**Hand-over after the farm visit: tray lift with conveyors**

The customer equips and maintains mushroom farms. They want a lift that carries trays of culture bottles from the lower storey to the upper one, with a conveyor at each end. Staff now carry the trays upstairs. They will take 40 a year. Two of their own fitters install each lift and look after it with hand tools.

**The goods**
- Tray: 460 x 460 mm over the rim, 420 mm square at the foot, 185 mm high with its 16 bottles, 16 kg.
- Bottles stand loose, so trays must stay within 3° of level.
- At least 700 trays an hour, all day.

**The building**
- Floor to floor 3,300 mm. The slab is 150 mm thick, with an opening 1,740 mm wide and 1,260 mm deep.
- The lift, without its conveyors, may take up 1,800 mm in width, 1,900 mm in depth and 3,000 mm above the upper floor.
- The whole installation may weigh 1,300 kg.
- Both farm lines carry trays 790 mm above their floor. The lower line ends 1,380 mm before the lift's front, and the upper one starts 6,180 mm before it. They can be shifted sideways, but not up or down.
- Upstairs, trays must be able to wait in separate groups.
- Supply is 380 V three-phase, with 1,400 W of motors at most.
- The air is damp all year.

**Safety**
- Nobody on either floor may reach the lift's moving parts. Allow an arm's reach of 850 mm (ISO 13857).
- An emergency stop must not make trays slide.

**Who makes it**
A sheet-metal and machine shop. It can't pay for moulds or press dies for this product.

---

## One tray every five seconds

700 trays an hour is one every 5.1 s, raised 3.3 m.

| Lift | At the brief's limits | Verdict |
|---|---|---|
| One platform, up and down | 6.6 m a cycle; two handovers of 1.4 s leave 2.3 s, so 2.9 m/s on average | Too violent for loose bottles |
| Inclined belt at 15° | 3.3 m / tan 15° = 12.3 m long | The bay is 1.9 m deep |
| Carriers on an endless loop | Slow, steady speed | Chosen |

Eight carriers hang on chain of 25.4 mm pitch, 52 links apart, which is 1,321 mm. At 0.3 m/s one passes every 4.4 s, or 815 an hour. Sixteen carriers would halve the speed, but double the most laborious pieces.

Wheels of 80 teeth put the two runs 714 mm apart. The 480 mm forks then clear the guard's inside by 33 mm.

## Keeping an overhung tray level

Trays enter from the front, so a chain loop in front of them would block the way. Each carrier is therefore a fork that reaches forward from a mast. The tray's centre lies 425 mm before the tracks, so the fork can't hang level by gravity.

A curved levelling track round the whole loop would need long bent rails. A second chain loop, 150 mm above the first, needs only two more wheels. A 150 mm crank on each carrier joins the loops and stays upright all the way round.

The load case is one tray: 157 N x 0.425 m = 67 N m. The fork, about 8 kg, adds some 21 N m. That assumes that both chains share the weight. If the driven rear chain takes all 280 N of tray and carrier, its 80 mm offset adds another 22 N m.

- **On the runs**, four 70 mm rollers work in facing channels, 220 mm apart in height: 88 / 0.22 / 2 = 200 N each, or 250 N at worst. Near the ends of the shorter inner channels, a single outer roller takes up to 500 N. Two 52 mm bearings between the channel edges stop sideways roll.
- **Over the top**, the channels end. Cam followers on the chain links run on two flat arch guides: 88 / 0.15 = about 590 N each, or 730 N at worst.
- **The 25 mm fork axle** carries about 84 N m where it leaves the crank: 84,000 / 1,530 mm³ = 55 MPa. It is 42CrMo4.

## Handing over without stopping

The tines lie along the flow, so rollers across it would be in their way. Each station has four narrow belts on cantilevered beams, and three tines pass between them with 14 mm each side. The upper station takes the tray off a sinking fork; the lower one offers it to a rising fork.

Below, a stopper lets one tray through for each fork. The old fork needs 0.9 s to clear the next tray, and that tray needs 2.4 s for its 792 mm. With the stopper's stroke that is about 3.4 s of the 4.4 s.

Upstairs, three zones of 14 rollers follow, each with its own motor, so groups can wait separately. Rollers stand 114.3 mm apart, which is nine links of their drive chain and keeps at least three under a tray.

## Drives

The worst unbalance is four loaded forks rising: 4 x 157 N x 0.323 m = 203 N m.

| Axis | Needs | Has |
|---|---|---|
| Lift | 203 N m, about 240 with friction | 760 N m rated, held to 450 by the inverter |
| Lift brake | 203 N m | 4 x 158 = 632 N m |
| Roller zone, full with 3.5 blocked trays, friction 0.3 | 165 N | 8 N m x 12/16 / 0.019 m = 316 N |
| Station belts, full with four blocked trays | 188 N, and up to as much again where the belts slide on their beams: 376 N | 8 N m x 12/16 / 0.022 m = 273 N, or 477 N at the 14 N m peak: to be tested |

At 450 N m the drive shaft's 45 mm end sees 25 MPa in shear, before the keyway's notch effect. The lift chains break at 60 kN and carry under 4 kN a strand.

The gearmotor sits on the drive shaft behind the mast. The guide wheel's shaft runs forward between the rows of trays to a bearing on the guard.

## Chain that grows

A spring pushes each tail wheel down: 54 N/mm x 60 mm = 3.2 kN, or 1.6 kN a strand. The wheel can travel 100 mm, which covers 1.9% of wear, and 10 mm up for joining the chain. The spring pushes in the chain's own plane. Its reaction goes into the inner tracks, which also carry the head wheels, so little of it reaches the floor. A switch stops the lift when a spring has grown by 12 mm.

## Pieces for forty lifts without dies

| Pieces | Material | Process and what it asks |
|---|---|---|
| Guard posts and rails | 6063 grooved profile | Sawn, drilled; panes slide into the grooves |
| Uprights, tracks, ribs | S235 | Sawn or laser-cut, welded; notched ribs locate the uprights |
| Chain wheels, arch guides | C45, 15.88 mm | Laser-cut, drilled; tooth flanks tapered |
| Hubs, shafts | C45 | Turned; shafts and head hubs keyed |
| Cranks | S355 bar | Sawn, cross-bored |
| Carrier links | C45 | Milled: outline first, then chain slot and follower seat |
| Forks | 304 | Laser-cut, tabbed, welded; hub reamed afterwards |
| Track rollers | Acetal | Turned, as 1,280 a year must do without a mould |
| Conveyor rails, belt beams, skins | 304 | Laser-cut; all but the centre skins folded |
| Back covers, door | 5052 | Laser-cut |
| Panes | Acrylic | Laser-cut |

Gearmotors, chains, bearings, cam followers, belts, small sprockets, stopper and sensors are bought.

## Cables

The carriers are passive, so no cable moves. A duct under the upper conveyor gathers its leads. Three terminal boxes plug into a separate control cabinet, which is outside this package.

## Putting it up and looking after it

1. Frame the floor opening, then raise and anchor the mast.
2. Fit tail wheels and springs, head wheels, shafts and gearmotor.
3. Feed in the carriers and join the chain lengths through them with clipped links.
4. Fit arch guides, skins and forks, then the guard.
5. Set up stations and roller beds, then motors, sensors and cables.
6. Inch through a whole lap.

The spring nuts are reached through a hatch in the lower back cover. Each conveyor motor slides on two slots to tighten its chain.

## Check against the brief

The changes asked for below are still to be drawn into the model. No lift may be released until the shaft is closed on both floors, with its front, top, tunnels, panes, bottom gap and floor plates, and the mast can be hoisted safely.

| Target | Verdict |
|---|---|
| 700 trays an hour | Met by calculation: 815 |
| 16 kg a tray | Drive, brake, chains and fork axle: met by calculation. Carrier links: to be proof-loaded |
| Within 3° of level | With all rollers in the channels: met, 3 mm of play over 150 mm = 1.1° sideways, and 2 mm over 220 mm = 0.5° forward. Arches, and the lower pick-up, where the inner channel doesn't yet hold the lower rollers: to be tested |
| 1,800 wide, 1,900 deep, 3,000 high | Met: 1,550, 1,685 and 2,685 mm over boxes, handle, motor and lamp |
| 1,300 kg | To be weighed; estimates run from 970 to 1,110 kg |
| Line heights and ends | Met: 790, 1,380 and 6,180 mm |
| Separate waiting groups | Met: three zones |
| 1,400 W of motors | Met: 750 + 5 x 120 = 1,350 W |
| 850 mm reach, lower floor | **Missed**: the guard's bottom rails leave a 55 mm gap above the floor, some 330 mm from the lowest fork, which needs a closing strip. The tunnel mouth is 875 mm from the tines, but 220 mm high, so leaning in still needs assessment, once the tunnel has been lengthened to the station's start, 1,380 + 125 = 1,505 mm from the tines |
| 850 mm reach, upper floor | **Missed**: the guard's front is open there, down to the floor, so someone could also fall into the shaft. It must be closed with panels that hold a person, and the station needs a tunnel as long as the lower one. The guard's top, 2,380 mm above the floor, is open too, and trays cross 137 mm behind its front: it needs a cover |
| No sliding in a stop | To be tested: a 0.4 s ramp from 0.3 m/s asks for friction of about 0.08 |
| Damp air | To be tested: chains and blackened parts rely on oil, the mast on paint |
| Two fitters, hand tools | Adjustment met. Installing **missed**: the mast is one welded frame 5.4 m tall and needs a hoist. A hand chain hoist with its stand, and lifting eyes on the mast, must be provided and sized for the mast's weight. Whether the mast can be tilted up through the floor opening, from under a 3,150 mm ceiling, is still to be checked |

Other weak spots:
- The stopper pulls with only 40 N. Under the queue's sideways push, 94 N or more, it could jam, so the belts must run back 5 mm before it drops.
- No guide keeps the forks from tipping forward round the tail wheels. They pass there empty, but their own 21 N m rests on the chains.
- How the carrier links enter the wheel teeth must be watched on the first lap.
- The lower front pane is 3 mm acrylic over 1.3 x 2 m and needs a push test. So do the side panes upstairs, which have the shaft behind them; any pane that cracks, or bows out of its grooves or as far as the forks needs cross rails.
- The floor opening stays open for 296 mm beside the guard and 206 mm behind the floor beam. It needs cover plates.

design.py (build123d, millimetres) builds the pieces and their assembly, and ends with product, the parts list, where each made piece names the folder of its shop programs. Its other words: bodies: what moves as one, the first standing still; joins: how the copies of a body hold; joints: a tree, each at 0 in the pose drawn; stops: copies that meet at the end of a range; loops: pins that close a linkage; couples: gears, screws, belts and cables; springs: their two ends; cables: drawn only; order: each copy with the way it comes from, and how far; show: about six seconds of the product at work; stands: false if it is held, hung or bolted down; mounted: what a wall, door or bench holds; carries: the load of its use; yearly: how many are made in a year; spec: the ratings, loads, sizes and flows of such a product; drives: what moves each axis; tools: tool points with their payload. Part 1 of 4:

FILE: design.py
"""Circulating fork lift for trays of culture bottles, with its two belt stations and its roller conveyor.

Eight forks hang between two chains whose loops lie one crank length above each other, so that they stay level all the
way round. They take trays from the lower station, rise on the right, cross the arch, and sink through the upper station.
"""
import math
from collections import defaultdict, namedtuple
from functools import cache

from build123d import *


UP, DOWN, LEFT, RIGHT, FRONT, BACK = (0, 0, 1), (0, 0, -1), (-1, 0, 0), (1, 0, 0), (0, -1, 0), (0, 1, 0)
SIDES = (-1, 1)
PITCH = {5: 0.8, 6: 1, 8: 1.25, 10: 1, 12: 1.75, 14: 2, 16: 2, 18: 1}  # M10 x 1 is the cam followers' thread, M18 x 1 the sensors'
CLEAR = {5: 5.5, 6: 6.6, 8: 9, 12: 13.5, 14: 16, 16: 17.5}
HEXAGON = {5: (8, 3.5, 4.7), 8: (13, 5.3, 6.8), 14: (21, 8.8, 12.8), 16: (24, 10, 14.8)}  # across flats, head, nut
Bore = namedtuple("Bore", "at along d depth thread", defaults=(0,))  # thread: the tapped length

# Stock sheet and plate
SKIN_T, COVER_T, BEAM_T, RAIL_T, MOUNT_T = 0.91, 1.21, 1.52, 2.66, 3.42
RIB_T, TAB_T, FORK_T, PLATE_T, YOKE_T, WHEEL_T = 4.76, 6.35, 7.94, 9.53, 12.7, 15.88
BEND_R = 3
LEAD_IN = 0.5
SOFT_FIT = 1  # rubber and PU sleeves are stretched or squeezed by this much

# Building
DECK, DECK_T = 3300, 150  # the upper floor above the lower one
DECK_X, DECK_Y = (-1300, 1500), (-6500, 1900)
OPENING_X, OPENING_Y = (-730, 1010), (-10, 1250)
KERB, KERB_T = 40, 4
FLOOR_BEAM, FLOOR_BEAM_Y = (60, 40, 2), 1010

# Chain loops: ISO 606 16B-1 and 08B-1
Chain = namedtuple("Chain", "pitch roller inside plate height pin")
BIG, SMALL = Chain(25.4, 15.88, 17.02, 3.6, 21, 8.28), Chain(12.7, 8.51, 7.75, 1.6, 11.8, 4.45)
WHEEL_TEETH, CARRIERS, CARRIER_LINKS = 80, 8, 52
CHAIN_X = BIG.pitch / 2 / math.tan(math.pi / WHEEL_TEETH)
CENTRES = (CARRIERS * CARRIER_LINKS - WHEEL_TEETH) / 2 * BIG.pitch
CARRIER_PITCH = CARRIER_LINKS * BIG.pitch
MM_PER_DEGREE = WHEEL_TEETH * BIG.pitch / 360
LINK_REACH, LINK_W, LINK_EYE, LINK_GAP, LINK_THROAT = 34, 42, 24, 33, 11  # the gap takes the 16B outer plates, 32 over both
LINK_HEEL, LINK_NOSE, NOSE_STEP = 70, 80, 2
FOLLOWER, FOLLOWER_STUD, FOLLOWER_Z = (26, 12), (10, 23), -8  # cam follower KR26
FOLLOWER_SHANK, FOLLOWER_SEAT = 11, 12  # the KR26's plain length, 10 h7, and the depth of its 10 H7 seat
CLIP_T, CLIP_GROOVE = 1.4, 6.8  # the spring clip of a 16B connecting link
TAKE_UP, LET_OFF = 100, 10  # the tail wheels' travel down, for 1.9 % of wear, and up, to join the chains
RUN_X = CHAIN_X + LINK_REACH
CRANK = 150  # the drive loop lies this much below the guide loop
GUIDE_Z = DECK + 1690
DRIVE_Z, TAIL_Z, MIDDLE_Z = GUIDE_Z - CRANK, GUIDE_Z - CENTRES, GUIDE_Z - CENTRES / 2
SKIN_Y, TRACK_Y, CHAIN_OFFSET = 680, 792, 80  # the chains lie either side of the tracks
WHEEL_PILOT, WHEEL_BOLTS, WHEEL_BOLT_CIRCLE = 80, 6, 106
TOOTH_RELIEF, RELIEF_ANGLE = 2.5, 15  # the teeth taper, to find the chain
SPOKES, SPOKE_W, WINDOW_R = 6, 26, (80, 295)

# Guard
PROFILE, PROFILE_WALL, PROFILE_CORE = 80, 1.5, 14
GROOVE, GROOVE_LIP, GROOVE_W, GROOVE_DEPTH = 8.2, 4, 17, 12
GROOVE_FLOOR = PROFILE / 2 - GROOVE_DEPTH
GUARD_W, GUARD_D, GUARD_H = 1420, 965, DECK + 2380
INSIDE_X, POST_X = GUARD_W / 2 - PROFILE, (GUARD_W - PROFILE) / 2
POST_Y = (PROFILE / 2, GUARD_D - PROFILE / 2)
SHORT_BAY, TALL_BAY, LOW_BAY, WINDOW_BAY = 785, 1755, 1250, 270
TOP_Z, SILL_Z = GUARD_H - PROFILE / 2, DECK - DECK_T - 50  # the sill lies under the floor, where a key reaches its screws
WAIST_Z, LOWER_Z = SILL_Z + TALL_BAY, SILL_Z - TALL_BAY
BASE_Z, DOOR_Z, DOOR_POST_X = LOWER_Z - LOW_BAY, 1055, 35
SIDE_LEVELS = (BASE_Z, LOWER_Z, SILL_Z, WAIST_Z, TOP_Z)
FRONT_LEVELS = (BASE_Z, DOOR_Z, SILL_Z, WAIST_Z, WAIST_Z + WINDOW_BAY, TOP_Z)
STUB_X, KEY_HOLE = 180, 6.5
CROSS_RAIL_L, SIDE_RAIL_L, MIDDLE_POST_L, STUB_L = 2 * INSIDE_X, GUARD_D - 2 * PROFILE, TALL_BAY - PROFILE, WINDOW_BAY - PROFILE
PANEL_T, PANEL_EDGE, GASKET_DEPTH = 3, 11.5, 8.5
DOOR_POST_L, DOOR_X, HINGE_Z, LOCK_Z = DOOR_Z - BASE_Z - PROFILE, DOOR_POST_X - PROFILE / 2, (270, 880), 900
DOOR_W, DOOR_GAP, HANDLE_X, LOCK_LUGS = DOOR_X + INSIDE_X, 3, DOOR_X - 20, 62
LEAF, LEAF_SCREWS = (52, 60, 8), (40, 15)
SLOT_R = (305, 385)
SKIN_H, LOWER_SKIN_H, SKIN_FLANGE = GUARD_H - PROFILE - MIDDLE_Z, MIDDLE_Z - BASE_Z + 20, 30
SKIN_SLOTS = ((135, DECK + 1265), (-10, DECK + 1265), (135, DECK + 690), (-10, DECK + 245))
STIFFENER, STIFFENER_X, STIFFENER_Z = (30, 15, 1.5), 250, (400, 2260)  # behind the centre skins
COVER_W, COVER_H, COVER_Z = 1380, 2349, 20  # two of them end 3 under the motor plate
HEAD_COVER_Z = COVER_Z + 2 * COVER_H
COVER_SCREWS, HEAD_COVER_SCREWS = (100, 1100, 2235), (100, 890)
HATCH, HATCH_Z, HATCH_LAP = (760, 400), 1250, 25  # to the take-up nuts and both chains

# Mast
UPRIGHT, UPRIGHT_X = (40, 60, 2), 200
TRACK, TRACK_GAP = (80, 45, 4), 55  # 2 mm of play for the rollers and 3 for the 6205s cover the channels' own 0.8 each way
INNER_X, OUTER_X = RUN_X - TRACK_GAP / 2 - TRACK[1], RUN_X + TRACK_GAP / 2 + TRACK[1]
RIB_PITCH, RIB_ARM = 1060, 60
RIB_LEVELS = tuple(MIDDLE_Z + (k - 1.5) * RIB_PITCH for k in range(4))  # the heights of the skin screws
SKIN_CLEAT, POST_CLEAT, CLEAT_L = (40, 40, 6), (50, 50, 5), 40
SKIN_CLEAT_HOLE, POST_CLEAT_HOLE = 18, 30
RIB_Z = (0, *(z - SKIN_CLEAT_HOLE - RIB_T for z in RIB_LEVELS))
SKIN_SCREW_X = (UPRIGHT_X, OUTER_X + RIB_ARM / 2)
PLATE_BOLT_X, PLATE_EDGE, PLATE_BOLT_Z, SLIDE_BOLT_Z = 297, 18, (190, 265, 340), (205, 355)
WASHER, SLEEVE = (24, 8.4, 2), (14, 8.2, 10)  # outside, bore and length: DIN 9021, and a spacer that leaves the take-up plate free to slide
MOTOR_PLATE_X, MOTOR_PLATE_H, MOTOR_BOLT_Z, TORQUE_ARM = (-230, 430), 240, (-95, 0, 95), 390
ARCH_OFFSET = CHAIN_OFFSET + FOLLOWER_Z + FOLLOWER[0] / 2 + 0.3  # from the tracks' middle to the face that the cam followers roll on
ARCH_R, ARCH_STAY_Z, ARCH_FOOT_Z, ARCH_LEG, ARCH_LEAD = (395, 430), 430, (20, 20 + CRANK), 200, (3, 10)  # lead-in: depth and angle
ARCH_STAY, ARCH_SPACER, ARCH_BLOCK = 19, (20, 5), 20  # hexagon bar, tube and square bar
ARCH_STAY_L, ARCH_SPACER_L = GUARD_D - UPRIGHT[1] - TRACK_Y + ARCH_OFFSET, GUARD_D - UPRIGHT[1] - TRACK_Y - ARCH_OFFSET - WHEEL_T
UPRIGHT_L, INNER_TRACK_L = GUIDE_Z + ARCH_STAY_Z + 20, DRIVE_Z - TAIL_Z
RIVET_NUT, WELD_NUT = {5: (7, 9), 8: (11, 16)}, (14, 6.4)  # hole and length; square and height to DIN 928
JACK_BAR, YOKE, YOKE_Z, JACK_L = (60, 60, 5), (70, 2 * CHAIN_OFFSET + 56), 1380, 450
SPINE_W, SPINE_H, SPINE_RIB = 80, 345, (10, 35)
SPRING_WIRE, SPRING_D, SPRING_COILS, SPRING_FREE, SPRING_FITTED = 9, 56, 12, 220, 160  # 54 N/mm and 3.2 kN: 1.6 kN in each strand
SPRING_SEAT, SPRING_SEAT_BORE = ((SPRING_D, 5), (SPRING_D - 2 * SPRING_WIRE - 1, 12)), ((17, 17),)
SPRING_Z = YOKE_Z - SPRING_SEAT[0][1] - SPRING_FITTED
FLAG_X, FLAG_Z, SLACK_SWITCH_X = 50, SPRING_Z - SPRING_SEAT[0][1] - HEXAGON[16][2] - TAB_T, 70
FRONT_PLATE, FRONT_PLATE_SCREW_X = (2 * STUB_X + 40, WINDOW_BAY + 40), 120
SWITCH_Z = (DECK + 1050, 2000)  # the lower one sees a carrier when the next one's tines are 110 short of the belts

# Flange bearing UCF210 and key DIN 6885 14 x 9
SHAFT_D, UCF_SQUARE, UCF_HOLES, UCF_FLANGE, UCF_H, UCF_SCREW_Z = 50, 143, 111, 16, 54.6, 47
KEY, KEY_SEAT, KEYWAY = (14, 9, 56), 5.5, 3.8
GEAR_Y, GEAR_L, GEAR_BORE, MOTOR_X, TORQUE_BUSH = 1000, 190, 45, 210, (50, 36)

# Turned pieces: steps of (diameter, length), outside and inside
HUB_L, HUB_FLANGE, HUB_SCREW_Z = 44, 14, 37
HUB = ((126, HUB_FLANGE), (WHEEL_PILOT, HUB_L - HUB_FLANGE))
HEAD_HUB_BORE, TAIL_HUB_BORE = ((SHAFT_D, HUB_L),), ((51.985, 15), (46, 14), (51.985, 15))
DRIVE_SHAFT_Y, GUIDE_SHAFT_Y = TRACK_Y - 16, PROFILE + 2
DRIVE_SHAFT_L, GUIDE_SHAFT_L = GEAR_Y + GEAR_L - 1 - DRIVE_SHAFT_Y, TRACK_Y + 16 - GUIDE_SHAFT_Y
GUIDE_SHAFT = ((SHAFT_D - 0.04, GUIDE_SHAFT_L),)
DRIVE_SHAFT = ((SHAFT_D - 0.04, GEAR_Y - DRIVE_SHAFT_Y), (GEAR_BORE - 0.01, GEAR_L - 1))  # h6; the end screw draws the hollow shaft against the shoulder
DRIVE_KEYS = (TRACK_Y + CHAIN_OFFSET - DRIVE_SHAFT_Y, DRIVE_SHAFT_L - 135, DRIVE_SHAFT_L - 60)
GUIDE_KEYS = (TRACK_Y - CHAIN_OFFSET - GUIDE_SHAFT_Y,)
TAIL_STUB = ((30, 45), (33, 8.4), (24.97, 44.2), (19, 1.8), (24.97, 4))
TORQUE_PIN = ((45, 60), (30, 50))
CRANK_BAR, CRANK_END, CROSS_AXLE_Z = (40, 30), 55, 35
JOURNAL = ((24.98, CRANK_BAR[1]), (32, 15.5))  # it slips into the crank, and its cross pin clocks it
FORK_AXLE, CRANK_PIN = (*JOURNAL, (24.97, 141.5)), (*JOURNAL, (24.97, 71), (19, 1.8), (24.97, 4))
CROSS_AXLE_END = ((11.97, 3.65), (9, 1.15), (11.97, 19.4), (15, 7.8))
CROSS_AXLE = (*CROSS_AXLE_END, (16.04, CRANK_BAR[0]), *CROSS_AXLE_END[::-1])
TRACK_ROLLER, TRACK_ROLLER_BORE, ROLLER_X, ROLLER_LEAD = ((70, 19),), ((27.94, 8), (24, 3), (27.94, 8)), 28, 4  # two bearings under the tread
BUSH, BUSH_BORE = ((33, 13.3), (30.05, LINK_W)), ((25.07, 13.3 + LINK_W),)  # the bore closes by 0.04 in the link
FORK_HUB_L, FORK_SPIGOT, FORK_PIN_Y = 72.5, (30, 5), 650
FORK_HUB, FORK_HUB_BORE = (FORK_SPIGOT, (40, FORK_HUB_L)), ((25, FORK_SPIGOT[1] + FORK_HUB_L),)  # reamed after welding

# Fork
FORK_Y, FORK_W, FORK_TOP, FORK_NECK = 610, 480, 10, 126
TINE_PITCH, TINE_L, TINE_T, TINE_ROOT, TINE_TIP, TINE_TAB = 120, 485, FORK_T, 66, 15, (-52, -34)

# Conveyor: x from its middle, z from the floor that it stands on
BED_X, RAIL_Z, RAIL_H, RAIL_FLANGE = 270, 710, 110, 45
WEB_X = BED_X - RAIL_T
ROLLER_D, ROLLER_WALL, ROLLER_TOP, ROLLER_PITCH, ROLLERS = 38, 1.5, 790, 9 * SMALL.pitch, 14
ROLLER_Z, BED_L = ROLLER_TOP - ROLLER_D / 2, ROLLERS * ROLLER_PITCH
STATION_L, STATION_END = 1320, -60
STATION_Y = STATION_END - STATION_L / 2
BED_Y = tuple(STATION_END - STATION_L - (k + 0.5) * BED_L for k in range(3))  # the line runs on beyond the third zone
DRIVEN_ROLLER = (6, 6, 10)  # the first of the two rollers that each zone's motor chain wraps
BOLT_Z, BRACKET_BOLT_Y, SPLICE_Y, STAND_BOLT = RAIL_Z + 19, 30, (25, 60, 95), (247, 40)
BED_BRACKETS, BED_EYES = (-4 * ROLLER_PITCH, 0, 4 * ROLLER_PITCH), (-4 * ROLLER_PITCH, -4 * ROLLER_PITCH, -3 * ROLLER_PITCH)
STATION_BRACKET, STATION_STANDS, STATION_TIES = 433, (370, -200), (-280, 600)
STATION_ROLLER = (STATION_L - ROLLER_PITCH) / 2
CHAIN_ROWS, HEAD_TEETH, MOTOR_TEETH, TOOTH_W = (233, 255), 12, 16, 7.2
TUBE_X, ROLLER_END, SHOULDER_X = (-240, 221), 262, 253
TUBE_SEAT, SPIGOT_D, END_PLAY, SPACER_L = (35.4, 16), 35.49, 0.5, 6
TUBE_BORE = (TUBE_SEAT, (ROLLER_D - 2 * ROLLER_WALL, TUBE_X[1] - TUBE_X[0] - 2 * TUBE_SEAT[1]), TUBE_SEAT)
END_CAP, END_CAP_BORE = ((SPIGOT_D, 14), (44, 22)), ((24, 27), (27.94, 9))
STEEL_CAP_BORE = (END_CAP_BORE[0], (27.98, END_CAP_BORE[1][1]))
ROLLER_AXLE = ((11.97, WEB_X - SHOULDER_X + END_PLAY / 2), (14, 2 * SHOULDER_X - END_PLAY), (11.97, WEB_X - SHOULDER_X + END_PLAY / 2))
BELT_X, BELT_W, BELT_T, NOSE_Y = (-180, -60, 60, 180), 58, 2, 520
PULLEY_D, PULLEY_W, CROWN = 42, 62, (0.4, 20)  # each end of a pulley falls so much over this length
NOSE_SLOT, NOSE_SCREW_X, NOSE_W = (-18, 30), 35, 84  # 1.6 % of take-up
PULLEY_Z = ROLLER_TOP - BELT_T - PULLEY_D / 2
CROSS_MEMBER, CROSS_MEMBER_L = (40, 20, 2), 520
BEAM_W, BEAM_Y, TRAY_STOP_Z, STOP_LEAN = 80, (-1295, 577), (-45, 25), 30
BEAM_H = ROLLER_TOP - BELT_T - RAIL_Z - RAIL_T - CROSS_MEMBER[1]
NOSE_SHOULDER = PULLEY_W / 2 - 9
NOSE_PULLEY, NOSE_PULLEY_BORE = ((PULLEY_D, PULLEY_W),), ((27.98, 9), (24, 2 * NOSE_SHOULDER), (27.98, 9))
NOSE_JOURNAL = (11.97, NOSE_W / 2 - NOSE_SHOULDER + END_PLAY / 2)
NOSE_AXLE = (NOSE_JOURNAL, (14, 2 * NOSE_SHOULDER - END_PLAY), NOSE_JOURNAL)
MOTOR_FACE_X, MOTOR_Z, MOTOR_BOLT_CIRCLE, BRACKET_W, BRACKET_Z = 200, 634, 104, 170, 570
MOTOR_PILOT, MOTOR_FLANGE_X = 34, MOTOR_FACE_X + TAB_T
MOTOR_BASE_W, BASE_BOLT, BASE_EAR = 92, (62, 40), 14
MOTOR_TAKE_UP, MOTOR_LET_OFF = 10, 2  # a gearmotor's travel down, for 2 % of chain wear, and up, to join its chain
BRACKET_TOP, STATION_REACH = RAIL_Z - 0.5, 85  # a station's bracket reaches further, round its slanting chain
GUARD_X, GUARD_HOLE, GUARD_SCREW_X, GUARD_SEAM = 222, 46, 240, -4.5 * ROLLER_PITCH
GUARD_SCREWS = (GUARD_SEAM - 250, GUARD_SEAM - 15, GUARD_SEAM + 15, GUARD_SEAM + 50, 5 * ROLLER_PITCH)
STATION_GUARD_END, STATION_GUARD_SCREWS = -330, (-630, -360)
FLARE_X, FLARE_L, FLARE_ANGLE = 221, 135, 14.5
GATE_Y, GATE, GATE_ROD, GATE_STROKE, GATE_SCREW_Y = -200, (50, 90, 90), 20, 25, 35
TUNNEL_Y, TUNNEL_TOP, HOOD_SCREW_Y, HOOD_SCREW_Z = (-750, -2), 1012, 600, 800  # its mouth is over 850 from the tines (ISO 13857)
APRON_W, APRON_TOP = INSIDE_X - DOOR_X - PROFILE, RAIL_Z - SKIN_T - GROOVE_DEPTH  # the pane under the lower station, whose floor holds it down
DUCT, DUCT_X, DUCT_Y, DUCT_SCREW = (100, 60, 2), 180, (-6000, -950), (185, 25)
RISER_X, RISER_Y, CABLE_PORT, CABLE_HOLE, CABLE_ENTRY = DUCT_X - DUCT[0], -2880, 40, 22, (160, 150)
BOX_Z, BOX_LUGS, STOP_LUGS, LEG_STOP_Z = 110, 90, 46, 620
DRIVE_Y = (STATION_Y - STATION_BRACKET, *(y + (k + 1 - ROLLERS / 2) * ROLLER_PITCH for y, k in zip(BED_Y, DRIVEN_ROLLER)))
LEG, LEG_X, FOOT_PLATE_Z, TIE, TIE_Z = (50, 50, 1.5), 260, 90, (40, 40, 1.5), (215, 665)
LEG_L, TIE_L = RAIL_Z - TAB_T - FOOT_PLATE_Z - PLATE_T, 2 * LEG_X - LEG[0]
BRACE, BRACE_L, BRACE_Z, BRACE_SLOPE = (16, 16, 1.5), 2690, 480, 8
EYE_Z, SENSOR_NOSE = 832, 15
ARM_EYES, ARM_W = (115, 570), 36  # one eye, 10 before the tine tips, sees a tray that hangs over them, the other one that is home
ARM_EYE_Z = ROLLER_TOP + 81  # level with the rim, where a tray is longest

# Goods
TRAY_W, TRAY_FOOT, TRAY_H, TRAY_FLOOR, BOTTLE_PITCH, BOTTLE_H = 460, 420, 88, 4, 105, 178
TRAY_Y, FORK_TRAY_Y, TRAY_KG = (-1800, -5225), 367, 16  # from the stops, a tray has 13 mm to the fork's back and 15 to its tips
QUEUE_Y = GATE_Y - (GATE_ROD + TRAY_FOOT) / 2 - 5  # the next tray waits at the gate


# Drilled and tapped holes

def end_taps(length, d=8, thread=20):
    return [Bore((0, 0, z), way, d, thread + 4 * PITCH[d], thread) for z, way in ((0, UP), (length, DOWN))]


def plate_taps(points, d, thickness):
    return [Bore((x, y, thickness), DOWN, d, thickness, thickness) for x, y in points]


def ring(diameter, count, start=0):
    return [(diameter / 2 * math.cos(a := math.radians(start + 360 * k / count)), diameter / 2 * math.sin(a)) for k in range(count)]


def corners(x, y):
    return [(i * x, j * y) for i in SIDES for j in SIDES]


def length(steps):
    return sum(step for _, step in steps)


UCF_POINTS = corners(UCF_HOLES / 2, UCF_HOLES / 2)
ARCH_STAY_POINTS = [(s * UPRIGHT_X, ARCH_STAY_Z) for s in SIDES]
ARCH_FOOT_POINTS = [(s * (OUTER_X + ARCH_BLOCK / 2), -z) for s in SIDES for z in ARCH_FOOT_Z]
WHEEL_POINTS = ring(WHEEL_BOLT_CIRCLE, WHEEL_BOLTS)
MOTOR_POINTS = ring(MOTOR_BOLT_CIRCLE, 4, 45)
BASE_POINTS = [(s * BASE_BOLT[0], BASE_BOLT[1]) for s in SIDES]
POST_HOLES = [end_taps(GUARD_H)[1], *(Bore((GROOVE_FLOOR, 0, z), LEFT, KEY_HOLE, 2 * GROOVE_FLOOR) for z in FRONT_LEVELS),
              *(Bore((0, GROOVE_FLOOR, z), FRONT, KEY_HOLE, 2 * GROOVE_FLOOR) for z in SIDE_LEVELS)]
CROSS_RAIL_HOLES = [*end_taps(CROSS_RAIL_L), *(Bore((0, GROOVE_FLOOR, INSIDE_X + x), FRONT, KEY_HOLE, 2 * GROOVE_FLOOR) for x in (-STUB_X, 0, DOOR_POST_X, STUB_X))]
UPRIGHT_HOLES = [Bore((0, s * UPRIGHT[1] / 2, z), (0, -s, 0), RIVET_NUT[8][0], UPRIGHT[2])
                 for s, z in (*((1, DRIVE_Z + v) for v in MOTOR_BOLT_Z), (-1, GUIDE_Z + ARCH_STAY_Z), (-1, DRIVE_Z + ARCH_STAY_Z))]
TRACK_NUTS = [(side, z - drop) for side, drop in zip(SIDES, (0, CRANK)) for z in (*(TAIL_Z + v for v in SLIDE_BOLT_Z), *(GUIDE_Z - v for v in PLATE_BOLT_Z))]
INNER_TRACK_HOLES = [Bore((s * TRACK[0] / 2, PLATE_BOLT_X - INNER_X, z), (-s, 0, 0), CLEAR[8], TRACK[2])
                     for s in SIDES for z in sorted({round(z - TAIL_Z, 1) for _, z in TRACK_NUTS})]
OUTER_TRACK_HOLES = [Bore((0, 0, z), BACK, 18, TRACK[2], TRACK[2]) for z in SWITCH_Z]
JACK_LUG_TAPS = plate_taps([(0, 0)], 16, WHEEL_T)
SLACK_SWITCH_TAPS = plate_taps([(s * CHAIN_OFFSET, 0) for s in SIDES], 18, MOUNT_T)
ARCH_BLOCK_HOLES = end_taps(2 * ARCH_OFFSET)
FOLLOWER_TAP = [Bore((LINK_NOSE - FOLLOWER_SEAT, 0, FOLLOWER_Z), LEFT, FOLLOWER_STUD[0], 14.5, 12.5)]
FOLLOWER_HOLES = [Bore((LINK_NOSE, 0, FOLLOWER_Z), LEFT, FOLLOWER_STUD[0], FOLLOWER_SEAT), *FOLLOWER_TAP]
SKIN_CLEAT_HOLES = [Bore((0, SKIN_CLEAT_HOLE, CLEAT_L / 2), RIGHT, 6, SKIN_CLEAT[2], SKIN_CLEAT[2])]
POST_CLEAT_HOLES = [Bore((0, POST_CLEAT_HOLE, CLEAT_L / 2), RIGHT, CLEAR[8], POST_CLEAT[2]), Bore((POST_CLEAT_HOLE, 0, CLEAT_L / 2), BACK, CLEAR[12], POST_CLEAT[2])]
HUB_HOLES = [Bore((x, y, 0), UP, 8, HUB_FLANGE, HUB_FLANGE) for x, y in WHEEL_POINTS]
HEAD_HUB_HOLES = [*HUB_HOLES, Bore((0, WHEEL_PILOT / 2, HUB_SCREW_Z), FRONT, 8, 17, 17)]
CRANK_L = CRANK + 2 * CRANK_END
CRANK_HOLES = [*(Bore((0, CRANK_BAR[1] / 2, z), FRONT, 25, CRANK_BAR[1]) for z in (CRANK_END, CRANK_END + CRANK)),
               *(Bore((CRANK_BAR[0] / 2, 0, z), LEFT, 16, CRANK_BAR[0]) for z in (CRANK_END - CROSS_AXLE_Z, CRANK_END + CRANK + CROSS_AXLE_Z)),
               *(Bore((CRANK_BAR[0] / 2, 0, z), LEFT, 8, CRANK_BAR[0]) for z in (CRANK_END, CRANK_END + CRANK))]
FORK_AXLE_HOLES = [Bore((13, 0, CRANK_BAR[1] / 2 + z), LEFT, 8, 26) for z in (0, TRACK_Y - FORK_PIN_Y)]  # parallel: they set the fork level
CRANK_PIN_HOLES = FORK_AXLE_HOLES[:1]
FORK_HUB_HOLES = [Bore((20, 0, FORK_PIN_Y - FORK_Y - FORK_T + FORK_SPIGOT[1]), LEFT, 8, 40)]  # drilled after welding, with the tines' tops on the jig
SPLICE_TAPS = plate_taps([(s * y, 0) for s in SIDES for y in SPLICE_Y], 8, FORK_T)
FOOT_PLATE_TAPS = plate_taps([(0, 0)], 16, PLATE_T)
EYE_TAPS = plate_taps([(0, EYE_Z - BOLT_Z)], 18, RAIL_T)
ARM_TAPS, ARM_BOLT_Y = plate_taps([(y, ARM_EYE_Z - BOLT_Z) for y in ARM_EYES], 18, TAB_T), [STATION_END - y for y in SPLICE_Y[::2]]
CONVEYOR_RAIL_TAPS = [Bore((GUARD_SCREW_X, y, RAIL_Z + RAIL_H), DOWN, 5, RAIL_T, RAIL_T) for y in GUARD_SCREWS]
STATION_RAIL_TAPS = [*(Bore((GUARD_SCREW_X, y, RAIL_Z + RAIL_H), DOWN, 5, RAIL_T, RAIL_T) for y in STATION_GUARD_SCREWS),
                     *(Bore((BED_X, k * HOOD_SCREW_Y, HOOD_SCREW_Z), LEFT, 5, RAIL_T, RAIL_T) for k in (-1, 0, 1))]
LEG_HOLES = [Bore((0, LEG[1] / 2, LEG_STOP_Z + s * STOP_LUGS - FOOT_PLATE_Z - PLATE_T), FRONT, RIVET_NUT[5][0], LEG[2]) for s in SIDES]
MOTOR_TAPS, MOTOR_FLANGE_TAPS = plate_taps(MOTOR_POINTS, 6, TAB_T), plate_taps(BASE_POINTS, 8, TAB_T)
DUCT_L, DUCT_Z = DUCT_Y[1] - DUCT_Y[0], BRACKET_Z - DUCT[1] / 2
DUCT_HOLES = [*(Bore((DUCT_SCREW[0] - DUCT_X, DUCT[1] / 2, DUCT_Y[1] - y + s * DUCT_SCREW[1]), FRONT, RIVET_NUT[5][0], DUCT[2]) for y in DRIVE_Y for s in SIDES),
              *(Bore((CABLE_ENTRY[0] - DUCT_X, DUCT[1] / 2, DUCT_Y[1] - y - CABLE_ENTRY[1]), FRONT, CABLE_HOLE, DUCT[2]) for y in DRIVE_Y),
              Bore((-DUCT[0] / 2, 0, DUCT_Y[1] - RISER_Y), RIGHT, CABLE_PORT, DUCT[2])]
RISER_HOLES = [*(Bore((DUCT[0] / 2, 0, z), LEFT, CABLE_PORT, DUCT[2]) for z in (BOX_Z, DUCT_Z)),
               *(Bore((DUCT[0] / 2, 0, BOX_Z + s * BOX_LUGS), LEFT, RIVET_NUT[5][0], DUCT[2]) for s in SIDES)]
DRIVE_SHAFT_HOLES = end_taps(DRIVE_SHAFT_L, 12, 24)[1:]
TORQUE_PIN_HOLES = end_taps(length(TORQUE_PIN), 16, 28)[:1]
ROLLER_AXLE_HOLES = end_taps(length(ROLLER_AXLE), 8, 16)
NOSE_AXLE_HOLES = [Bore((6, 0, NOSE_W / 2 + s * NOSE_SCREW_X), LEFT, 5, 12, 12) for s in SIDES]


# Sketches and features that many pieces share

def at(x=0, y=0, z=0, axis=UP, x_dir=None):
    """A place whose Z is the axis; where that lies level, its Y points up."""
    return Plane((x, y, z), x_dir or (RIGHT if axis[2] else (-axis[1], axis[0], 0)), axis).location


def outline(points):
    """A face through (x, y), or (x, y, radius) at a round corner."""
    face = Face(Wire.make_polygon([p[:2] for p in points]))
    face = face if face.normal_at().Z > 0 else Face(Wire.make_polygon([p[:2] for p in points[::-1]]))
    for radius in sorted({p[2] for p in points if len(p) > 2}):
        spots = [Vector(p[:2]) for p in points if p[2:] == (radius,)]
        face = face.fillet_2d(radius, [v for v in face.vertices() if any((Vector(v) - s).length < 1e-4 for s in spots)])
    return face


def both_sides(points):
    """The right half of an outline, and its mirror image."""
    return [*points, *((-p[0], *p[1:]) for p in points[::-1])]


def turned_by(points, degrees):
    c, s = math.cos(math.radians(degrees)), math.sin(math.radians(degrees))
    return [(c * p[0] - s * p[1], s * p[0] + c * p[1], *p[2:]) for p in points]


def contour(steps, lead, nose=None):
    """(radius, z) along the steps of a turned piece, with a chamfer at each end; lead is negative in a bore, and nose a larger last chamfer."""
    points, z = [], 0
    for d, step in steps:
        points += [(d / 2, z), (d / 2, z := z + step)]
    first, last, nose = points[0][0], points[-1][0], nose or lead
    return [(first - lead, 0), (first, abs(lead)), *points[1:-1], (last, z - abs(nose)), (last - nose, z)] if lead else points


def half_section(outside, inside=(), lead=LEAD_IN, nose=None):
    bore = contour(inside, -lead) if inside else [(0, 0), (0, length(outside))]
    return Plane.XZ * outline([*contour(outside, lead, nose), *bore[::-1]])


def folded(points, thickness):
    """The section of a folded sheet in XZ: one face runs through the points, with the metal on its left."""
    ways = [(Vector(b) - Vector(a)).normalized() for a, b in zip(points, points[1:])]
    lefts = [Vector(-w.Y, w.X) * thickness for w in ways]
    near, far = [points[0]], [tuple(Vector(points[0]) + lefts[0])[:2]]
    for k, p in enumerate(points[1:-1]):
        outer = ways[k].cross(ways[k + 1]).Z > 0
        near.append((*p, BEND_R + thickness * outer))
        far.append((*tuple(Vector(p) + (lefts[k] + lefts[k + 1]) / (1 + ways[k].dot(ways[k + 1])))[:2], BEND_R + thickness * (not outer)))
    return Plane.XZ * outline([*near, points[-1], tuple(Vector(points[-1]) + lefts[-1])[:2], *far[::-1]])


def box_section(w, h, wall):
    with BuildSketch() as section:
        RectangleRounded(w, h, 2 * wall)
        RectangleRounded(w - 2 * wall, h - 2 * wall, wall, mode=Mode.SUBTRACT)
    return section.sketch


def angle_section(w, h, wall):
    return outline([(0, 0), (w, 0), (w, wall), (wall, wall), (wall, h), (0, h)])


def channel_section(w, h, wall):
    return outline(both_sides([(w / 2, 0), (w / 2, h), (w / 2 - wall, h), (w / 2 - wall, wall)]))


@cache
def profile_section():
    """Grooved profile 80 x 80: four 8 mm T-grooves, and a core for M8 on diagonal webs."""
    half, floor, web = PROFILE / 2, GROOVE_FLOOR, PROFILE_WALL / math.sqrt(2)
    groove = both_sides([(GROOVE_W / 2, floor), (GROOVE_W / 2, half - GROOVE_LIP), (GROOVE / 2, half - GROOVE_LIP), (GROOVE / 2, half + 1)])
    void = both_sides([(PROFILE_CORE / 2 - web, PROFILE_CORE / 2), (half - PROFILE_WALL - web, half - PROFILE_WALL),
                       (GROOVE_W / 2 + PROFILE_WALL, half - PROFILE_WALL), (GROOVE_W / 2 + PROFILE_WALL, floor - PROFILE_WALL)])
    with BuildSketch() as section:
        RectangleRounded(PROFILE, PROFILE, 3)
        with PolarLocations(0, 4):
            add([outline(groove), outline(void)], mode=Mode.SUBTRACT)
        Circle(3.4, mode=Mode.SUBTRACT)
    return section.sketch


def pitch_radius(chain, teeth):
    return chain.pitch / 2 / math.sin(math.pi / teeth)


def sprocket(chain, teeth):
    """A tooth lies on +X. Each roller seat spans 130 degrees, and the flanks run on from it."""
    r, seat, tip, flare = pitch_radius(chain, teeth), chain.roller / 2 + 0.1, chain.pitch / 4, math.radians(65)
    u, v = -seat * math.cos(flare), seat * math.sin(flare)
    w = v + (tip - u) / math.tan(flare)
    gaps = [turned_by([(r + tip, -w), (r + u, -v), (r - seat, 0), (r + u, v), (r + tip, w)], (k + 0.5) * 360 / teeth) for k in range(teeth)]
    return Face(Wire([edge for g, after in zip(gaps, gaps[1:] + gaps[:1]) for edge in
                      (Edge.make_line(*g[:2]), Edge.make_three_point_arc(*g[1:4]), Edge.make_line(*g[3:]), Edge.make_line(g[4], after[0]))]))


def drill(holes):
    """Cuts the holes in the piece being built; a blind tapped hole ends in its core drill's point."""
    tools = []
    for h in holes:
        core = round(h.d - PITCH[h.d] + 0.01, 1) / 2 if 0 < h.thread < h.depth else 0
        end = [(h.d / 2, h.thread), (core, h.thread), (core, h.depth), (0, h.depth + 0.6 * core)] if core else [(h.d / 2, h.depth), (0, h.depth)]
        tools.append(at(*h.at, h.along) * Solid.revolve(Plane.XZ * outline([(0, 0), (h.d / 2, 0), *end]), 360, Axis.Z))
    for tool in tools:
        add(tool, mode=Mode.SUBTRACT)


def pierce(points, diameter):
    with Locations(*points):
        Circle(diameter / 2, mode=Mode.SUBTRACT)


def sawn(section, cut_length, holes=()):
    with BuildPart() as bar:
        extrude(section, cut_length, dir=UP)
        drill(holes)
    return bar.part


def turned(outside, inside=(), holes=(), nose=None):
    with BuildPart() as piece:
        revolve(half_section(outside, inside, nose=nose), Axis.Z)
        drill(holes)
    return piece.part


def crowned(inside):
    """A belt pulley, highest in its middle."""
    r, (fall, run) = PULLEY_D / 2, CROWN
    with BuildPart() as pulley:
        revolve(half_section(NOSE_PULLEY, inside), Axis.Z)
        for end, crest in ((0, run), (PULLEY_W, PULLEY_W - run)):
            revolve(Plane.XZ * outline([(r - fall, end), (r + 1, end), (r + 1, crest), (r, crest)]), Axis.Z, mode=Mode.SUBTRACT)
    return pulley.part


def plain_ring(outside, bore, long):
    return sawn(Circle(outside / 2) - Circle(bore / 2), long)


# Guard

def make_post():
    return sawn(profile_section(), GUARD_H, POST_HOLES)


def make_cross_rail():
    return sawn(profile_section(), CROSS_RAIL_L, CROSS_RAIL_HOLES)


def make_side_rail():
    return sawn(profile_section(), SIDE_RAIL_L, end_taps(SIDE_RAIL_L))


def make_middle_post():
    return sawn(profile_section(), MIDDLE_POST_L, end_taps(MIDDLE_POST_L))


def make_window_post():
    return sawn(profile_section(), STUB_L, end_taps(STUB_L))


def make_door_post():
    return sawn(profile_section(), DOOR_POST_L, end_taps(DOOR_POST_L))


def panel(bay, clear_width=SIDE_RAIL_L):
    with BuildPart() as pane:
        with BuildSketch():
            RectangleRounded(clear_width + 2 * PANEL_EDGE, bay - PROFILE + 2 * GASKET_DEPTH, 3, align=(Align.CENTER, Align.MIN))
        extrude(amount=PANEL_T)
    return pane.part


def make_short_panel():
    return panel(SHORT_BAY)


def make_tall_panel():
    return panel(TALL_BAY)


def make_low_panel():
    return panel(LOW_BAY)


def make_front_panel():
    return panel(SILL_Z - DOOR_Z, CROSS_RAIL_L)


def make_apron_panel():
    return panel(APRON_TOP - BASE_Z + PROFILE / 2, APRON_W)


DOOR_POINTS = [*((LEAF_SCREWS[0] - INSIDE_X, z + s * LEAF_SCREWS[1]) for z in HINGE_Z for s in SIDES), *((HANDLE_X, LOCK_Z + s * LOCK_LUGS) for s in SIDES)]
HATCH_POINTS = [(x, HATCH_Z + z) for x, z in corners((HATCH[0] + HATCH_LAP) / 2, HATCH[1] / 2 - 40)]


def make_door():
    with BuildPart() as door:
        with BuildSketch():
            with Locations((DOOR_X - DOOR_W / 2, (BASE_Z + DOOR_Z) / 2)):
                RectangleRounded(DOOR_W - 2 * DOOR_GAP, DOOR_POST_L - 2 * DOOR_GAP, 5)
            pierce(DOOR_POINTS, RIVET_NUT[5][0])
        extrude(amount=RAIL_T)
    return door.part


def make_hatch():
    with BuildPart() as hatch:
        with BuildSketch():
            with Locations((0, HATCH_Z)):
                RectangleRounded(HATCH[0] + 2 * HATCH_LAP, HATCH[1] + 2 * HATCH_LAP, 10)
            pierce(HATCH_POINTS, CLEAR[6])
        extrude(amount=COVER_T)
    return hatch.part


def make_front_plate():
    with BuildPart() as plate:
        with BuildSketch():
            RectangleRounded(*FRONT_PLATE, 10)
            Circle(47, mode=Mode.SUBTRACT)
            pierce(corners(FRONT_PLATE_SCREW_X, WINDOW_BAY / 2), 10)
            pierce(UCF_POINTS, CLEAR[14])
        extrude(amount=PLATE_T)
    return plate.part


def make_back_cover():
    with BuildPart() as cover:
        with BuildSketch():
            RectangleRounded(COVER_W, COVER_H - 1, 5, align=(Align.CENTER, Align.MIN))
            pierce([(s * POST_X, z) for s in SIDES for z in COVER_SCREWS], 10)
            with Locations((0, HATCH_Z)):
                RectangleRounded(*HATCH, 20, mode=Mode.SUBTRACT)
            pierce(HATCH_POINTS, RIVET_NUT[5][0])
        extrude(amount=COVER_T)
    return cover.part


def make_head_cover():
    (x0, x1), top, h = MOTOR_PLATE_X, DRIVE_Z + MOTOR_PLATE_H / 2 - HEAD_COVER_Z + 3, GUARD_H - HEAD_COVER_Z - 20
    with BuildPart() as cover:
        with BuildSketch():
            add(outline([(-COVER_W / 2, 0, 5), (x0 - 3, 0), (x0 - 3, top, 5), (x1 + 3, top, 5), (x1 + 3, 0), (COVER_W / 2, 0, 5), (COVER_W / 2, h, 5), (-COVER_W / 2, h, 5)]))
            pierce([(s * POST_X, z) for s in SIDES for z in HEAD_COVER_SCREWS], 10)
        extrude(amount=COVER_T)
    return cover.part


def kerb(clear_length):
    """An angle round the floor opening, mitred at both ends; its heel is the opening's edge."""
    with BuildPart() as angle:
        extrude(Pos(0, 0, -KERB) * angle_section(KERB, KERB, KERB_T), clear_length + 2 * KERB, dir=UP)
        extrude(Plane.XZ * outline([(0, 0), (KERB, -KERB), (KERB, clear_length + KERB), (0, clear_length)]), KERB, dir=BACK, mode=Mode.INTERSECT)
    return angle.part


LONG_KERB_L, SHORT_KERB_L = (b - a - 2 * KERB_T for a, b in (OPENING_X, OPENING_Y))


def make_long_floor_angle():
    return kerb(LONG_KERB_L)


def make_short_floor_angle():
    return kerb(SHORT_KERB_L)


def make_floor_beam():
    return sawn(box_section(*FLOOR_BEAM), LONG_KERB_L)


# Mast

def make_upright():
    return sawn(box_section(*UPRIGHT), UPRIGHT_L, UPRIGHT_HOLES)


def make_inner_track():
    """Its ends are cut back at 45 degrees, to lead the 6205s in between the flange edges."""
    with BuildPart() as track:
        add(sawn(channel_section(*TRACK), INNER_TRACK_L, INNER_TRACK_HOLES))
        extrude(Plane.YZ * outline([(0, 0), (TRACK[1], TRACK[1]), (TRACK[1], INNER_TRACK_L - TRACK[1]), (0, INNER_TRACK_L)]), TRACK[0], both=True, mode=Mode.INTERSECT)
    return track.part


def make_outer_track():
    return sawn(channel_section(*TRACK), GUIDE_Z, OUTER_TRACK_HOLES)


def make_rib():
    """A comb in plan: its tongues carry the inner tracks, its arms the outer ones; the chains run between, and the take-up springs stand in the middle."""
    front, bar, x0, x1 = SKIN_Y + 6, GUARD_D - UPRIGHT[1], UPRIGHT_X - UPRIGHT[0] / 2 - 0.2, UPRIGHT_X + UPRIGHT[0] / 2 + 0.2
    step, window, notch = STIFFENER_X - STIFFENER[0] / 2 - 8, (165, TRACK_Y + 65), SPRING_D / 2 + 8
    with BuildPart() as rib:
        with BuildSketch():
            add(outline(both_sides([(notch, bar, 20), (notch, window[1], 5), (*window, 30), (window[0], front, 5),
                                    (step, front, 3), (step, front + 16, 3), (INNER_X, front + 16, 5), (INNER_X, bar, 5),
                                    (OUTER_X, bar, 5), (OUTER_X, front, 5), (OUTER_X + RIB_ARM, front, 5),
                                    (OUTER_X + RIB_ARM, bar, 20), (INSIDE_X - 2, bar), (INSIDE_X - 2, GUARD_D), (x1, GUARD_D), (x1, bar), (x0, bar), (x0, GUARD_D)])))
            pierce([(s * x, y) for s in SIDES for x, y in ((100, bar + 30), (520, bar + 30), (SKIN_SCREW_X[1], SKIN_Y + 55))], 14)  # anchors M12, used in the foot rib
        extrude(amount=RIB_T)
    return rib.part


def arch_blank():
    edge = OUTER_X + ARCH_BLOCK + 12
    with BuildSketch() as blank:
        Circle(ARCH_R[1])
        Circle(ARCH_R[0], mode=Mode.SUBTRACT)
        split(bisect_by=Plane.ZX)
        for s in SIDES:
            leg = [(ARCH_R[0], 0), (ARCH_R[0] + 10, 5), (edge, 5, 10), (edge, -45, 10), (ARCH_R[1], -60, 20),
                   (ARCH_R[1], 65 - ARCH_LEG, 20), (edge, 50 - ARCH_LEG, 10), (edge, -ARCH_LEG, 10), (ARCH_R[0], -ARCH_LEG)]
            add(outline([(s * x, *rest) for x, *rest in leg]))
        for x, z in ARCH_STAY_POINTS:
            SlotCenterPoint((0.96 * x, 0.96 * z), (x, z), 44)
    return blank.sketch.face()


ARCH_HOLES = [Bore((x, z, WHEEL_T), DOWN, 10, WHEEL_T) for x, z in (*ARCH_STAY_POINTS, *ARCH_FOOT_POINTS)]


def make_arch_guide():
    """One stands before the guide chain and one behind the drive chain. Over the top the links' cam followers roll on them, and hand them
    the loaded fork's tilting couple, 600 N each. The legs run down beside the tracks and end in a ramp."""
    depth, run = ARCH_LEAD[0], 1 / math.tan(math.radians(ARCH_LEAD[1]))
    with BuildPart() as arch:
        extrude(arch_blank(), WHEEL_T, dir=UP)
        ramp = [(-ARCH_LEG - run, WHEEL_T - depth - 1), (-ARCH_LEG + (depth + 1) * run, WHEEL_T + 1), (-ARCH_LEG - run, WHEEL_T + 1)]
        extrude(Plane.YZ * outline(ramp), INSIDE_X, both=True, mode=Mode.SUBTRACT)
        drill(ARCH_HOLES)
    return arch.part


def make_arch_block():
    return sawn(Rectangle(ARCH_BLOCK, ARCH_BLOCK), 2 * ARCH_OFFSET, ARCH_BLOCK_HOLES)


def make_arch_stay():
    return sawn(RegularPolygon(ARCH_STAY / 2, 6, major_radius=False), ARCH_STAY_L, end_taps(ARCH_STAY_L))


def make_arch_spacer():
    return plain_ring(ARCH_SPACER[0], ARCH_SPACER[0] - 2 * ARCH_SPACER[1], ARCH_SPACER_L)


def make_jack_bar():
    return sawn(box_section(*JACK_BAR), 2 * INNER_X, JACK_BAR_VENT)


JACK_BAR_VENT = [Bore((0, -JACK_BAR[1] / 2, INNER_X / 2), BACK, 5, JACK_BAR[2])]


def make_spring_yoke():
    with BuildPart() as yoke:
        with BuildSketch():
            RectangleRounded(*YOKE, 15)
            pierce([(0, s * CHAIN_OFFSET) for s in SIDES], 19)
        extrude(amount=YOKE_T)
    return yoke.part


def make_take_up_spring():
    return plain_ring(SPRING_D, SPRING_D - 2 * SPRING_WIRE, SPRING_FITTED)


def make_spring_seat():
    return turned(SPRING_SEAT, SPRING_SEAT_BORE)


def make_slack_flag():
    """It leaves its switch when the spring has grown by 12 mm, at 1.3 kN a strand; the nuts are then run up again."""
    with BuildPart() as flag:
        with BuildSketch():
            add(outline([(-18, -18, 15), (FLAG_X, -18, 3), (FLAG_X, 18, 3), (-18, 18, 15)]))
            pierce([(0, 0)], CLEAR[16])
        extrude(amount=TAB_T)
    return flag.part


def make_slack_switch_bracket():
    top, edge = YOKE_Z + YOKE_T - FLAG_Z - TAB_T / 2, CHAIN_OFFSET + 18
    with BuildPart() as bracket:
        extrude(outline(both_sides([(edge, -18, 10), (edge, 18, 10), (20, 18, 10), (20, top)])), MOUNT_T, dir=UP)
        drill(SLACK_SWITCH_TAPS)
    return bracket.part


def make_skin_cleat():
    return sawn(angle_section(*SKIN_CLEAT), CLEAT_L, SKIN_CLEAT_HOLES)


def make_post_cleat():
    return sawn(angle_section(*POST_CLEAT), CLEAT_L, POST_CLEAT_HOLES)


SKIN_FOLD = [(-INSIDE_X, SKIN_FLANGE), (-INSIDE_X, 0), (INSIDE_X, 0), (INSIDE_X, SKIN_FLANGE)]
SKIN_SCREW_Z = [z - MIDDLE_Z for z in RIB_LEVELS[2:]]
SKIN_FLANGE_HOLE, SEAM = 18, 0.5


def outer_skin(height, slot_end, rails):
    with BuildPart() as skin:
        extrude(Pos(0, SEAM) * folded(SKIN_FOLD, SKIN_T), height - 2 * SEAM, dir=BACK)
        with BuildSketch():
            SlotCenterToCenter(2 * slot_end, 2 * SLOT_R[1], rotation=90)
            with Locations(*[(s * SKIN_SCREW_X[1], z) for s in SIDES for z in SKIN_SCREW_Z]):
                Circle(3.75)
        extrude(amount=SKIN_T, mode=Mode.SUBTRACT)
        drill([Bore((-INSIDE_X, abs(z - MIDDLE_Z), SKIN_FLANGE_HOLE), RIGHT, 10, 2 * INSIDE_X) for z in rails])
    return skin.part


def make_outer_skin():
    return outer_skin(SKIN_H, CENTRES / 2, [WAIST_Z])


def make_lower_skin():  # its slot is longer by the take-up's travel
    return outer_skin(LOWER_SKIN_H, CENTRES / 2 + TAKE_UP, [LOWER_Z, BASE_Z])


def make_centre_skin():
    with BuildPart() as skin:
        with BuildSketch():
            SlotCenterToCenter(CENTRES, 2 * SLOT_R[0], rotation=90)
            split(bisect_by=Plane.ZX.offset(SEAM))
            pierce([(0, CENTRES / 2)], SHAFT_D + 8)
            pierce([(s * SKIN_SCREW_X[0], z) for s in SIDES for z in SKIN_SCREW_Z], 7.5)
            with Locations(*[(x, z - MIDDLE_Z) for x, z in SKIN_SLOTS]):
                SlotOverall(75, 11, mode=Mode.SUBTRACT)
        extrude(amount=SKIN_T)
    return skin.part


def make_skin_stiffener():
    return sawn(box_section(*STIFFENER), STIFFENER_Z[1] - STIFFENER_Z[0])


PLATE_POINTS = [(s * PLATE_BOLT_X, -z) for s in SIDES for z in PLATE_BOLT_Z]

SLIDE_POINTS = [(s * PLATE_BOLT_X, z) for s in SIDES for z in SLIDE_BOLT_Z]


def make_head_plate():
    edge, foot = PLATE_BOLT_X + PLATE_EDGE, -PLATE_BOLT_Z[-1] - 20
    with BuildPart() as plate:
        with BuildSketch():
            add(outline(both_sides([(175, -100, 20), (260, -185, 20), (260, foot), (edge, foot, 10), (edge, -150, 20), (85, 85, 20)])))
            pierce([(0, 0)], SHAFT_D + 14)
            pierce(PLATE_POINTS, 10)
            pierce(UCF_POINTS, CLEAR[14])
        extrude(amount=PLATE_T)
    return plate.part


def make_take_up_plate():
    """It slides on four sleeves; the slots of one leg guide it, and those of the other are wider."""
    inner, outer, bar, top = PLATE_BOLT_X - PLATE_EDGE, PLATE_BOLT_X + PLATE_EDGE, (130, 175), SLIDE_BOLT_Z[-1] + TAKE_UP + 20
    with BuildPart() as plate:
        with BuildSketch():
            add(outline(both_sides([(SPINE_W / 2, -SPINE_W / 2, 30), (SPINE_W / 2, bar[0], 20), (outer, bar[0], 20), (outer, top, 10), (inner, top, 10),
                                    (inner, bar[1], 20), (SPINE_W / 2, bar[1], 20), (SPINE_W / 2, SPINE_H)])))
            pierce([(0, 0)], TAIL_STUB[0][0] + 0.3)
            for x, z in SLIDE_POINTS:
                with Locations((x, z + (TAKE_UP - LET_OFF) / 2)):
                    SlotCenterToCenter(TAKE_UP + LET_OFF, SLEEVE[0] + (0.5 if x < 0 else 2.5), rotation=90, mode=Mode.SUBTRACT)
        extrude(amount=PLATE_T)
    return plate.part


def make_take_up_rib():
    return sawn(Rectangle(*SPINE_RIB), SPINE_H - TAIL_STUB[0][0] / 2)


def make_jack_lug():
    """It reaches over the tail wheel, so that the spring pushes in the chain's own plane and tilts nothing."""
    with BuildPart() as lug:
        extrude(outline(both_sides([(20, -20, 10), (30, CHAIN_OFFSET - TRACK[0] / 2), (10, CHAIN_OFFSET - TRACK[0] / 2 + SPINE_RIB[1])])), WHEEL_T, dir=UP)
        drill(JACK_LUG_TAPS)
    return lug.part


def make_motor_plate():
    with BuildPart() as plate:
        with BuildSketch():
            with Locations((sum(MOTOR_PLATE_X) / 2, 0)):
                RectangleRounded(MOTOR_PLATE_X[1] - MOTOR_PLATE_X[0], MOTOR_PLATE_H, 10)
            pierce([(0, 0)], SHAFT_D + 14)
            pierce([(TORQUE_ARM, 0)], CLEAR[16])
            pierce([(s * UPRIGHT_X, z) for s in SIDES for z in MOTOR_BOLT_Z], 10)
            pierce(UCF_POINTS, CLEAR[14])
        extrude(amount=PLATE_T)
    return plate.part


# Wheels and shafts

def wheel_blank():
    with BuildSketch() as windows:
        Circle(WINDOW_R[1])
        Circle(WINDOW_R[0], mode=Mode.SUBTRACT)
        with PolarLocations(WINDOW_R[1] / 2, SPOKES):
            Rectangle(WINDOW_R[1] + 20, SPOKE_W, mode=Mode.SUBTRACT)
        fillet([v for v in windows.vertices() if abs(v.Y) > 1], 15)
    with BuildSketch() as blank:
        add(sprocket(BIG, WHEEL_TEETH))
        add(windows.sketch, mode=Mode.SUBTRACT)
        pierce([(0, 0)], WHEEL_PILOT + 0.3)
    return blank.sketch.face()


def make_chain_wheel():
    run = 1 / math.tan(math.radians(RELIEF_ANGLE))
    with BuildPart() as wheel:
        extrude(wheel_blank(), WHEEL_T, dir=UP)
        for z, way in ((TOOTH_RELIEF, -1), (WHEEL_T - TOOTH_RELIEF, 1)):
            wedge = [(TOOTH_TIP_R + run, z - way), (TOOTH_TIP_R + run, z + 3 * way), (TOOTH_TIP_R - 3 * run, z + 3 * way)]
            revolve(Plane.XZ * outline(wedge), Axis.Z, mode=Mode.SUBTRACT)
        drill(WHEEL_HOLES)
    return wheel.part


TOOTH_TIP_R = pitch_radius(BIG, WHEEL_TEETH) + BIG.pitch / 4
WHEEL_HOLES = [Bore((x, y, WHEEL_T), DOWN, CLEAR[8], WHEEL_T) for x, y in WHEEL_POINTS]


def make_head_hub():
    with BuildPart() as hub:
        revolve(half_section(HUB, HEAD_HUB_BORE), Axis.Z)
        Box(SHAFT_D / 2 + KEYWAY, KEY[0], HUB_L, align=(Align.MIN, Align.CENTER, Align.MIN), mode=Mode.SUBTRACT)
        drill(HEAD_HUB_HOLES)
    return hub.part


def make_tail_hub():
    return turned(HUB, TAIL_HUB_BORE, HUB_HOLES)


def radius_at(steps, z):
    """The nominal radius of a shaft."""
    return next(round(d) / 2 for k, (d, _) in enumerate(steps, 1) if z < length(steps[:k]))


def keyed_shaft(steps, keys, holes=()):
    with BuildPart() as shaft:
        revolve(half_section(steps), Axis.Z)
        for z in keys:
            with BuildSketch(Plane.YZ.offset(radius_at(steps, z) - KEY_SEAT)):
                with Locations((0, z)):
                    SlotOverall(KEY[2], KEY[0], rotation=90)
            extrude(amount=KEY_SEAT, mode=Mode.SUBTRACT)
        drill(holes)
    return shaft.part


def make_drive_shaft():
    return keyed_shaft(DRIVE_SHAFT, DRIVE_KEYS, DRIVE_SHAFT_HOLES)


def make_guide_shaft():
    return keyed_shaft(GUIDE_SHAFT, GUIDE_KEYS)


def make_shaft_end_plate():
    with BuildPart() as disc:
        with BuildSketch():
            Circle(33)
            pierce([(0, 0)], CLEAR[12])
        extrude(amount=TAB_T)
    return disc.part


def make_tail_stub():
    return turned(TAIL_STUB)


def make_torque_pin():
    return turned(TORQUE_PIN, holes=TORQUE_PIN_HOLES)


# Carriers

def make_crank():
    with BuildPart() as bar:
        Box(*CRANK_BAR, CRANK_L, align=(Align.CENTER, Align.CENTER, Align.MIN))
        drill(CRANK_HOLES)
    return bar.part


def make_fork_axle():
    return turned(FORK_AXLE, holes=FORK_AXLE_HOLES)


def make_crank_pin():
    return turned(CRANK_PIN, holes=CRANK_PIN_HOLES)


def make_cross_axle():
    return turned(CROSS_AXLE)


def make_track_roller():
    return turned(TRACK_ROLLER, TRACK_ROLLER_BORE, nose=ROLLER_LEAD)  # the chamfer leads it sideways into the tracks after each turn


def make_link_bush():
    return turned(BUSH, BUSH_BORE)


LINK_PINS, LINK_PIN_HOLE, LINK_BORE = [(0, s * BIG.pitch / 2) for s in SIDES], 8.3, 30


def link_outline():
    half = BIG.pitch / 2 + 10
    side = [(LINK_NOSE, 12, 3), (LINK_REACH + 14, half, 20), (LINK_THROAT + 12, half, 10), (LINK_THROAT + 6, LINK_HEEL, 2), (LINK_THROAT, LINK_HEEL, 2),
            (LINK_THROAT, half, 10), (-BIG.height / 2, half, 10)]
    return outline([*side, *((x, -y, r) for x, y, r in side[::-1])])


def make_carrier_link():
    """A clevis that straddles one outer link of the chain, with an eye outside the loop. Its heels bear on the chain's back, so that the load
    works on three pitches and cocks it less than 5 degrees. Its nose carries a cam follower, and is stepped to pass the arch guide."""
    with BuildPart() as link:
        with BuildSketch():
            add(link_outline())
            pierce([(LINK_REACH, 0)], LINK_BORE)
            pierce(LINK_PINS, LINK_PIN_HOLE)
        extrude(amount=LINK_W / 2, both=True)
        Box(2 * LINK_THROAT, 3 * BIG.pitch, LINK_GAP, mode=Mode.SUBTRACT)
        with Locations((LINK_REACH + LINK_EYE, 0, NOSE_STEP)):
            Box(LINK_NOSE, 2 * LINK_HEEL, LINK_W, align=(Align.MIN, Align.CENTER, Align.MIN), mode=Mode.SUBTRACT)
        drill(FOLLOWER_HOLES)
    return link.part


def make_fork_back():
    bottom = FORK_TOP - TINE_ROOT - 4
    with BuildPart() as back:
        with BuildSketch():
            add(outline(both_sides([(FORK_NECK / 2, -115, 8), (FORK_NECK / 2, bottom, 8), (FORK_W / 2, bottom, 8), (FORK_W / 2, 25, 8), (FORK_NECK / 2, 25, 8), (FORK_NECK / 2, 100, 8)])))
            with Locations(*[(k * TINE_PITCH, FORK_TOP + sum(TINE_TAB) / 2) for k in (-1, 0, 1)]):
                Rectangle(TINE_T + 0.4, TINE_TAB[1] - TINE_TAB[0] + 0.4, mode=Mode.SUBTRACT)
            pierce([(0, 0)], FORK_SPIGOT[0] + 0.3)
        extrude(amount=FORK_T)
    return back.part


def make_tine():
    """On edge, with a tab into the fork's back and a raised tip that keeps the tray on."""
    with BuildPart() as tine:
        extrude(outline([(0, 0), (0, TINE_TAB[1]), (-6, TINE_TAB[1]), (-6, TINE_TAB[0]), (0, TINE_TAB[0]), (0, -TINE_ROOT),
                         (TINE_L, -TINE_TIP, 5), (TINE_L, 25, 3), (TINE_L - 9, 25, 3), (TINE_L - 17, 0)]), TINE_T, dir=UP)
    return tine.part


def make_fork_hub():
    return turned(FORK_HUB, FORK_HUB_BORE, FORK_HUB_HOLES)


# Conveyor and stations

RAIL_FOLD = [(BED_X - RAIL_FLANGE, RAIL_Z), (BED_X, RAIL_Z), (BED_X, RAIL_Z + RAIL_H), (BED_X - RAIL_FLANGE, RAIL_Z + RAIL_H)]
BEAM_FOLD = [(BEAM_W / 2, -BEAM_H), (BEAM_W / 2, 0), (-BEAM_W / 2, 0), (-BEAM_W / 2, -BEAM_H)]
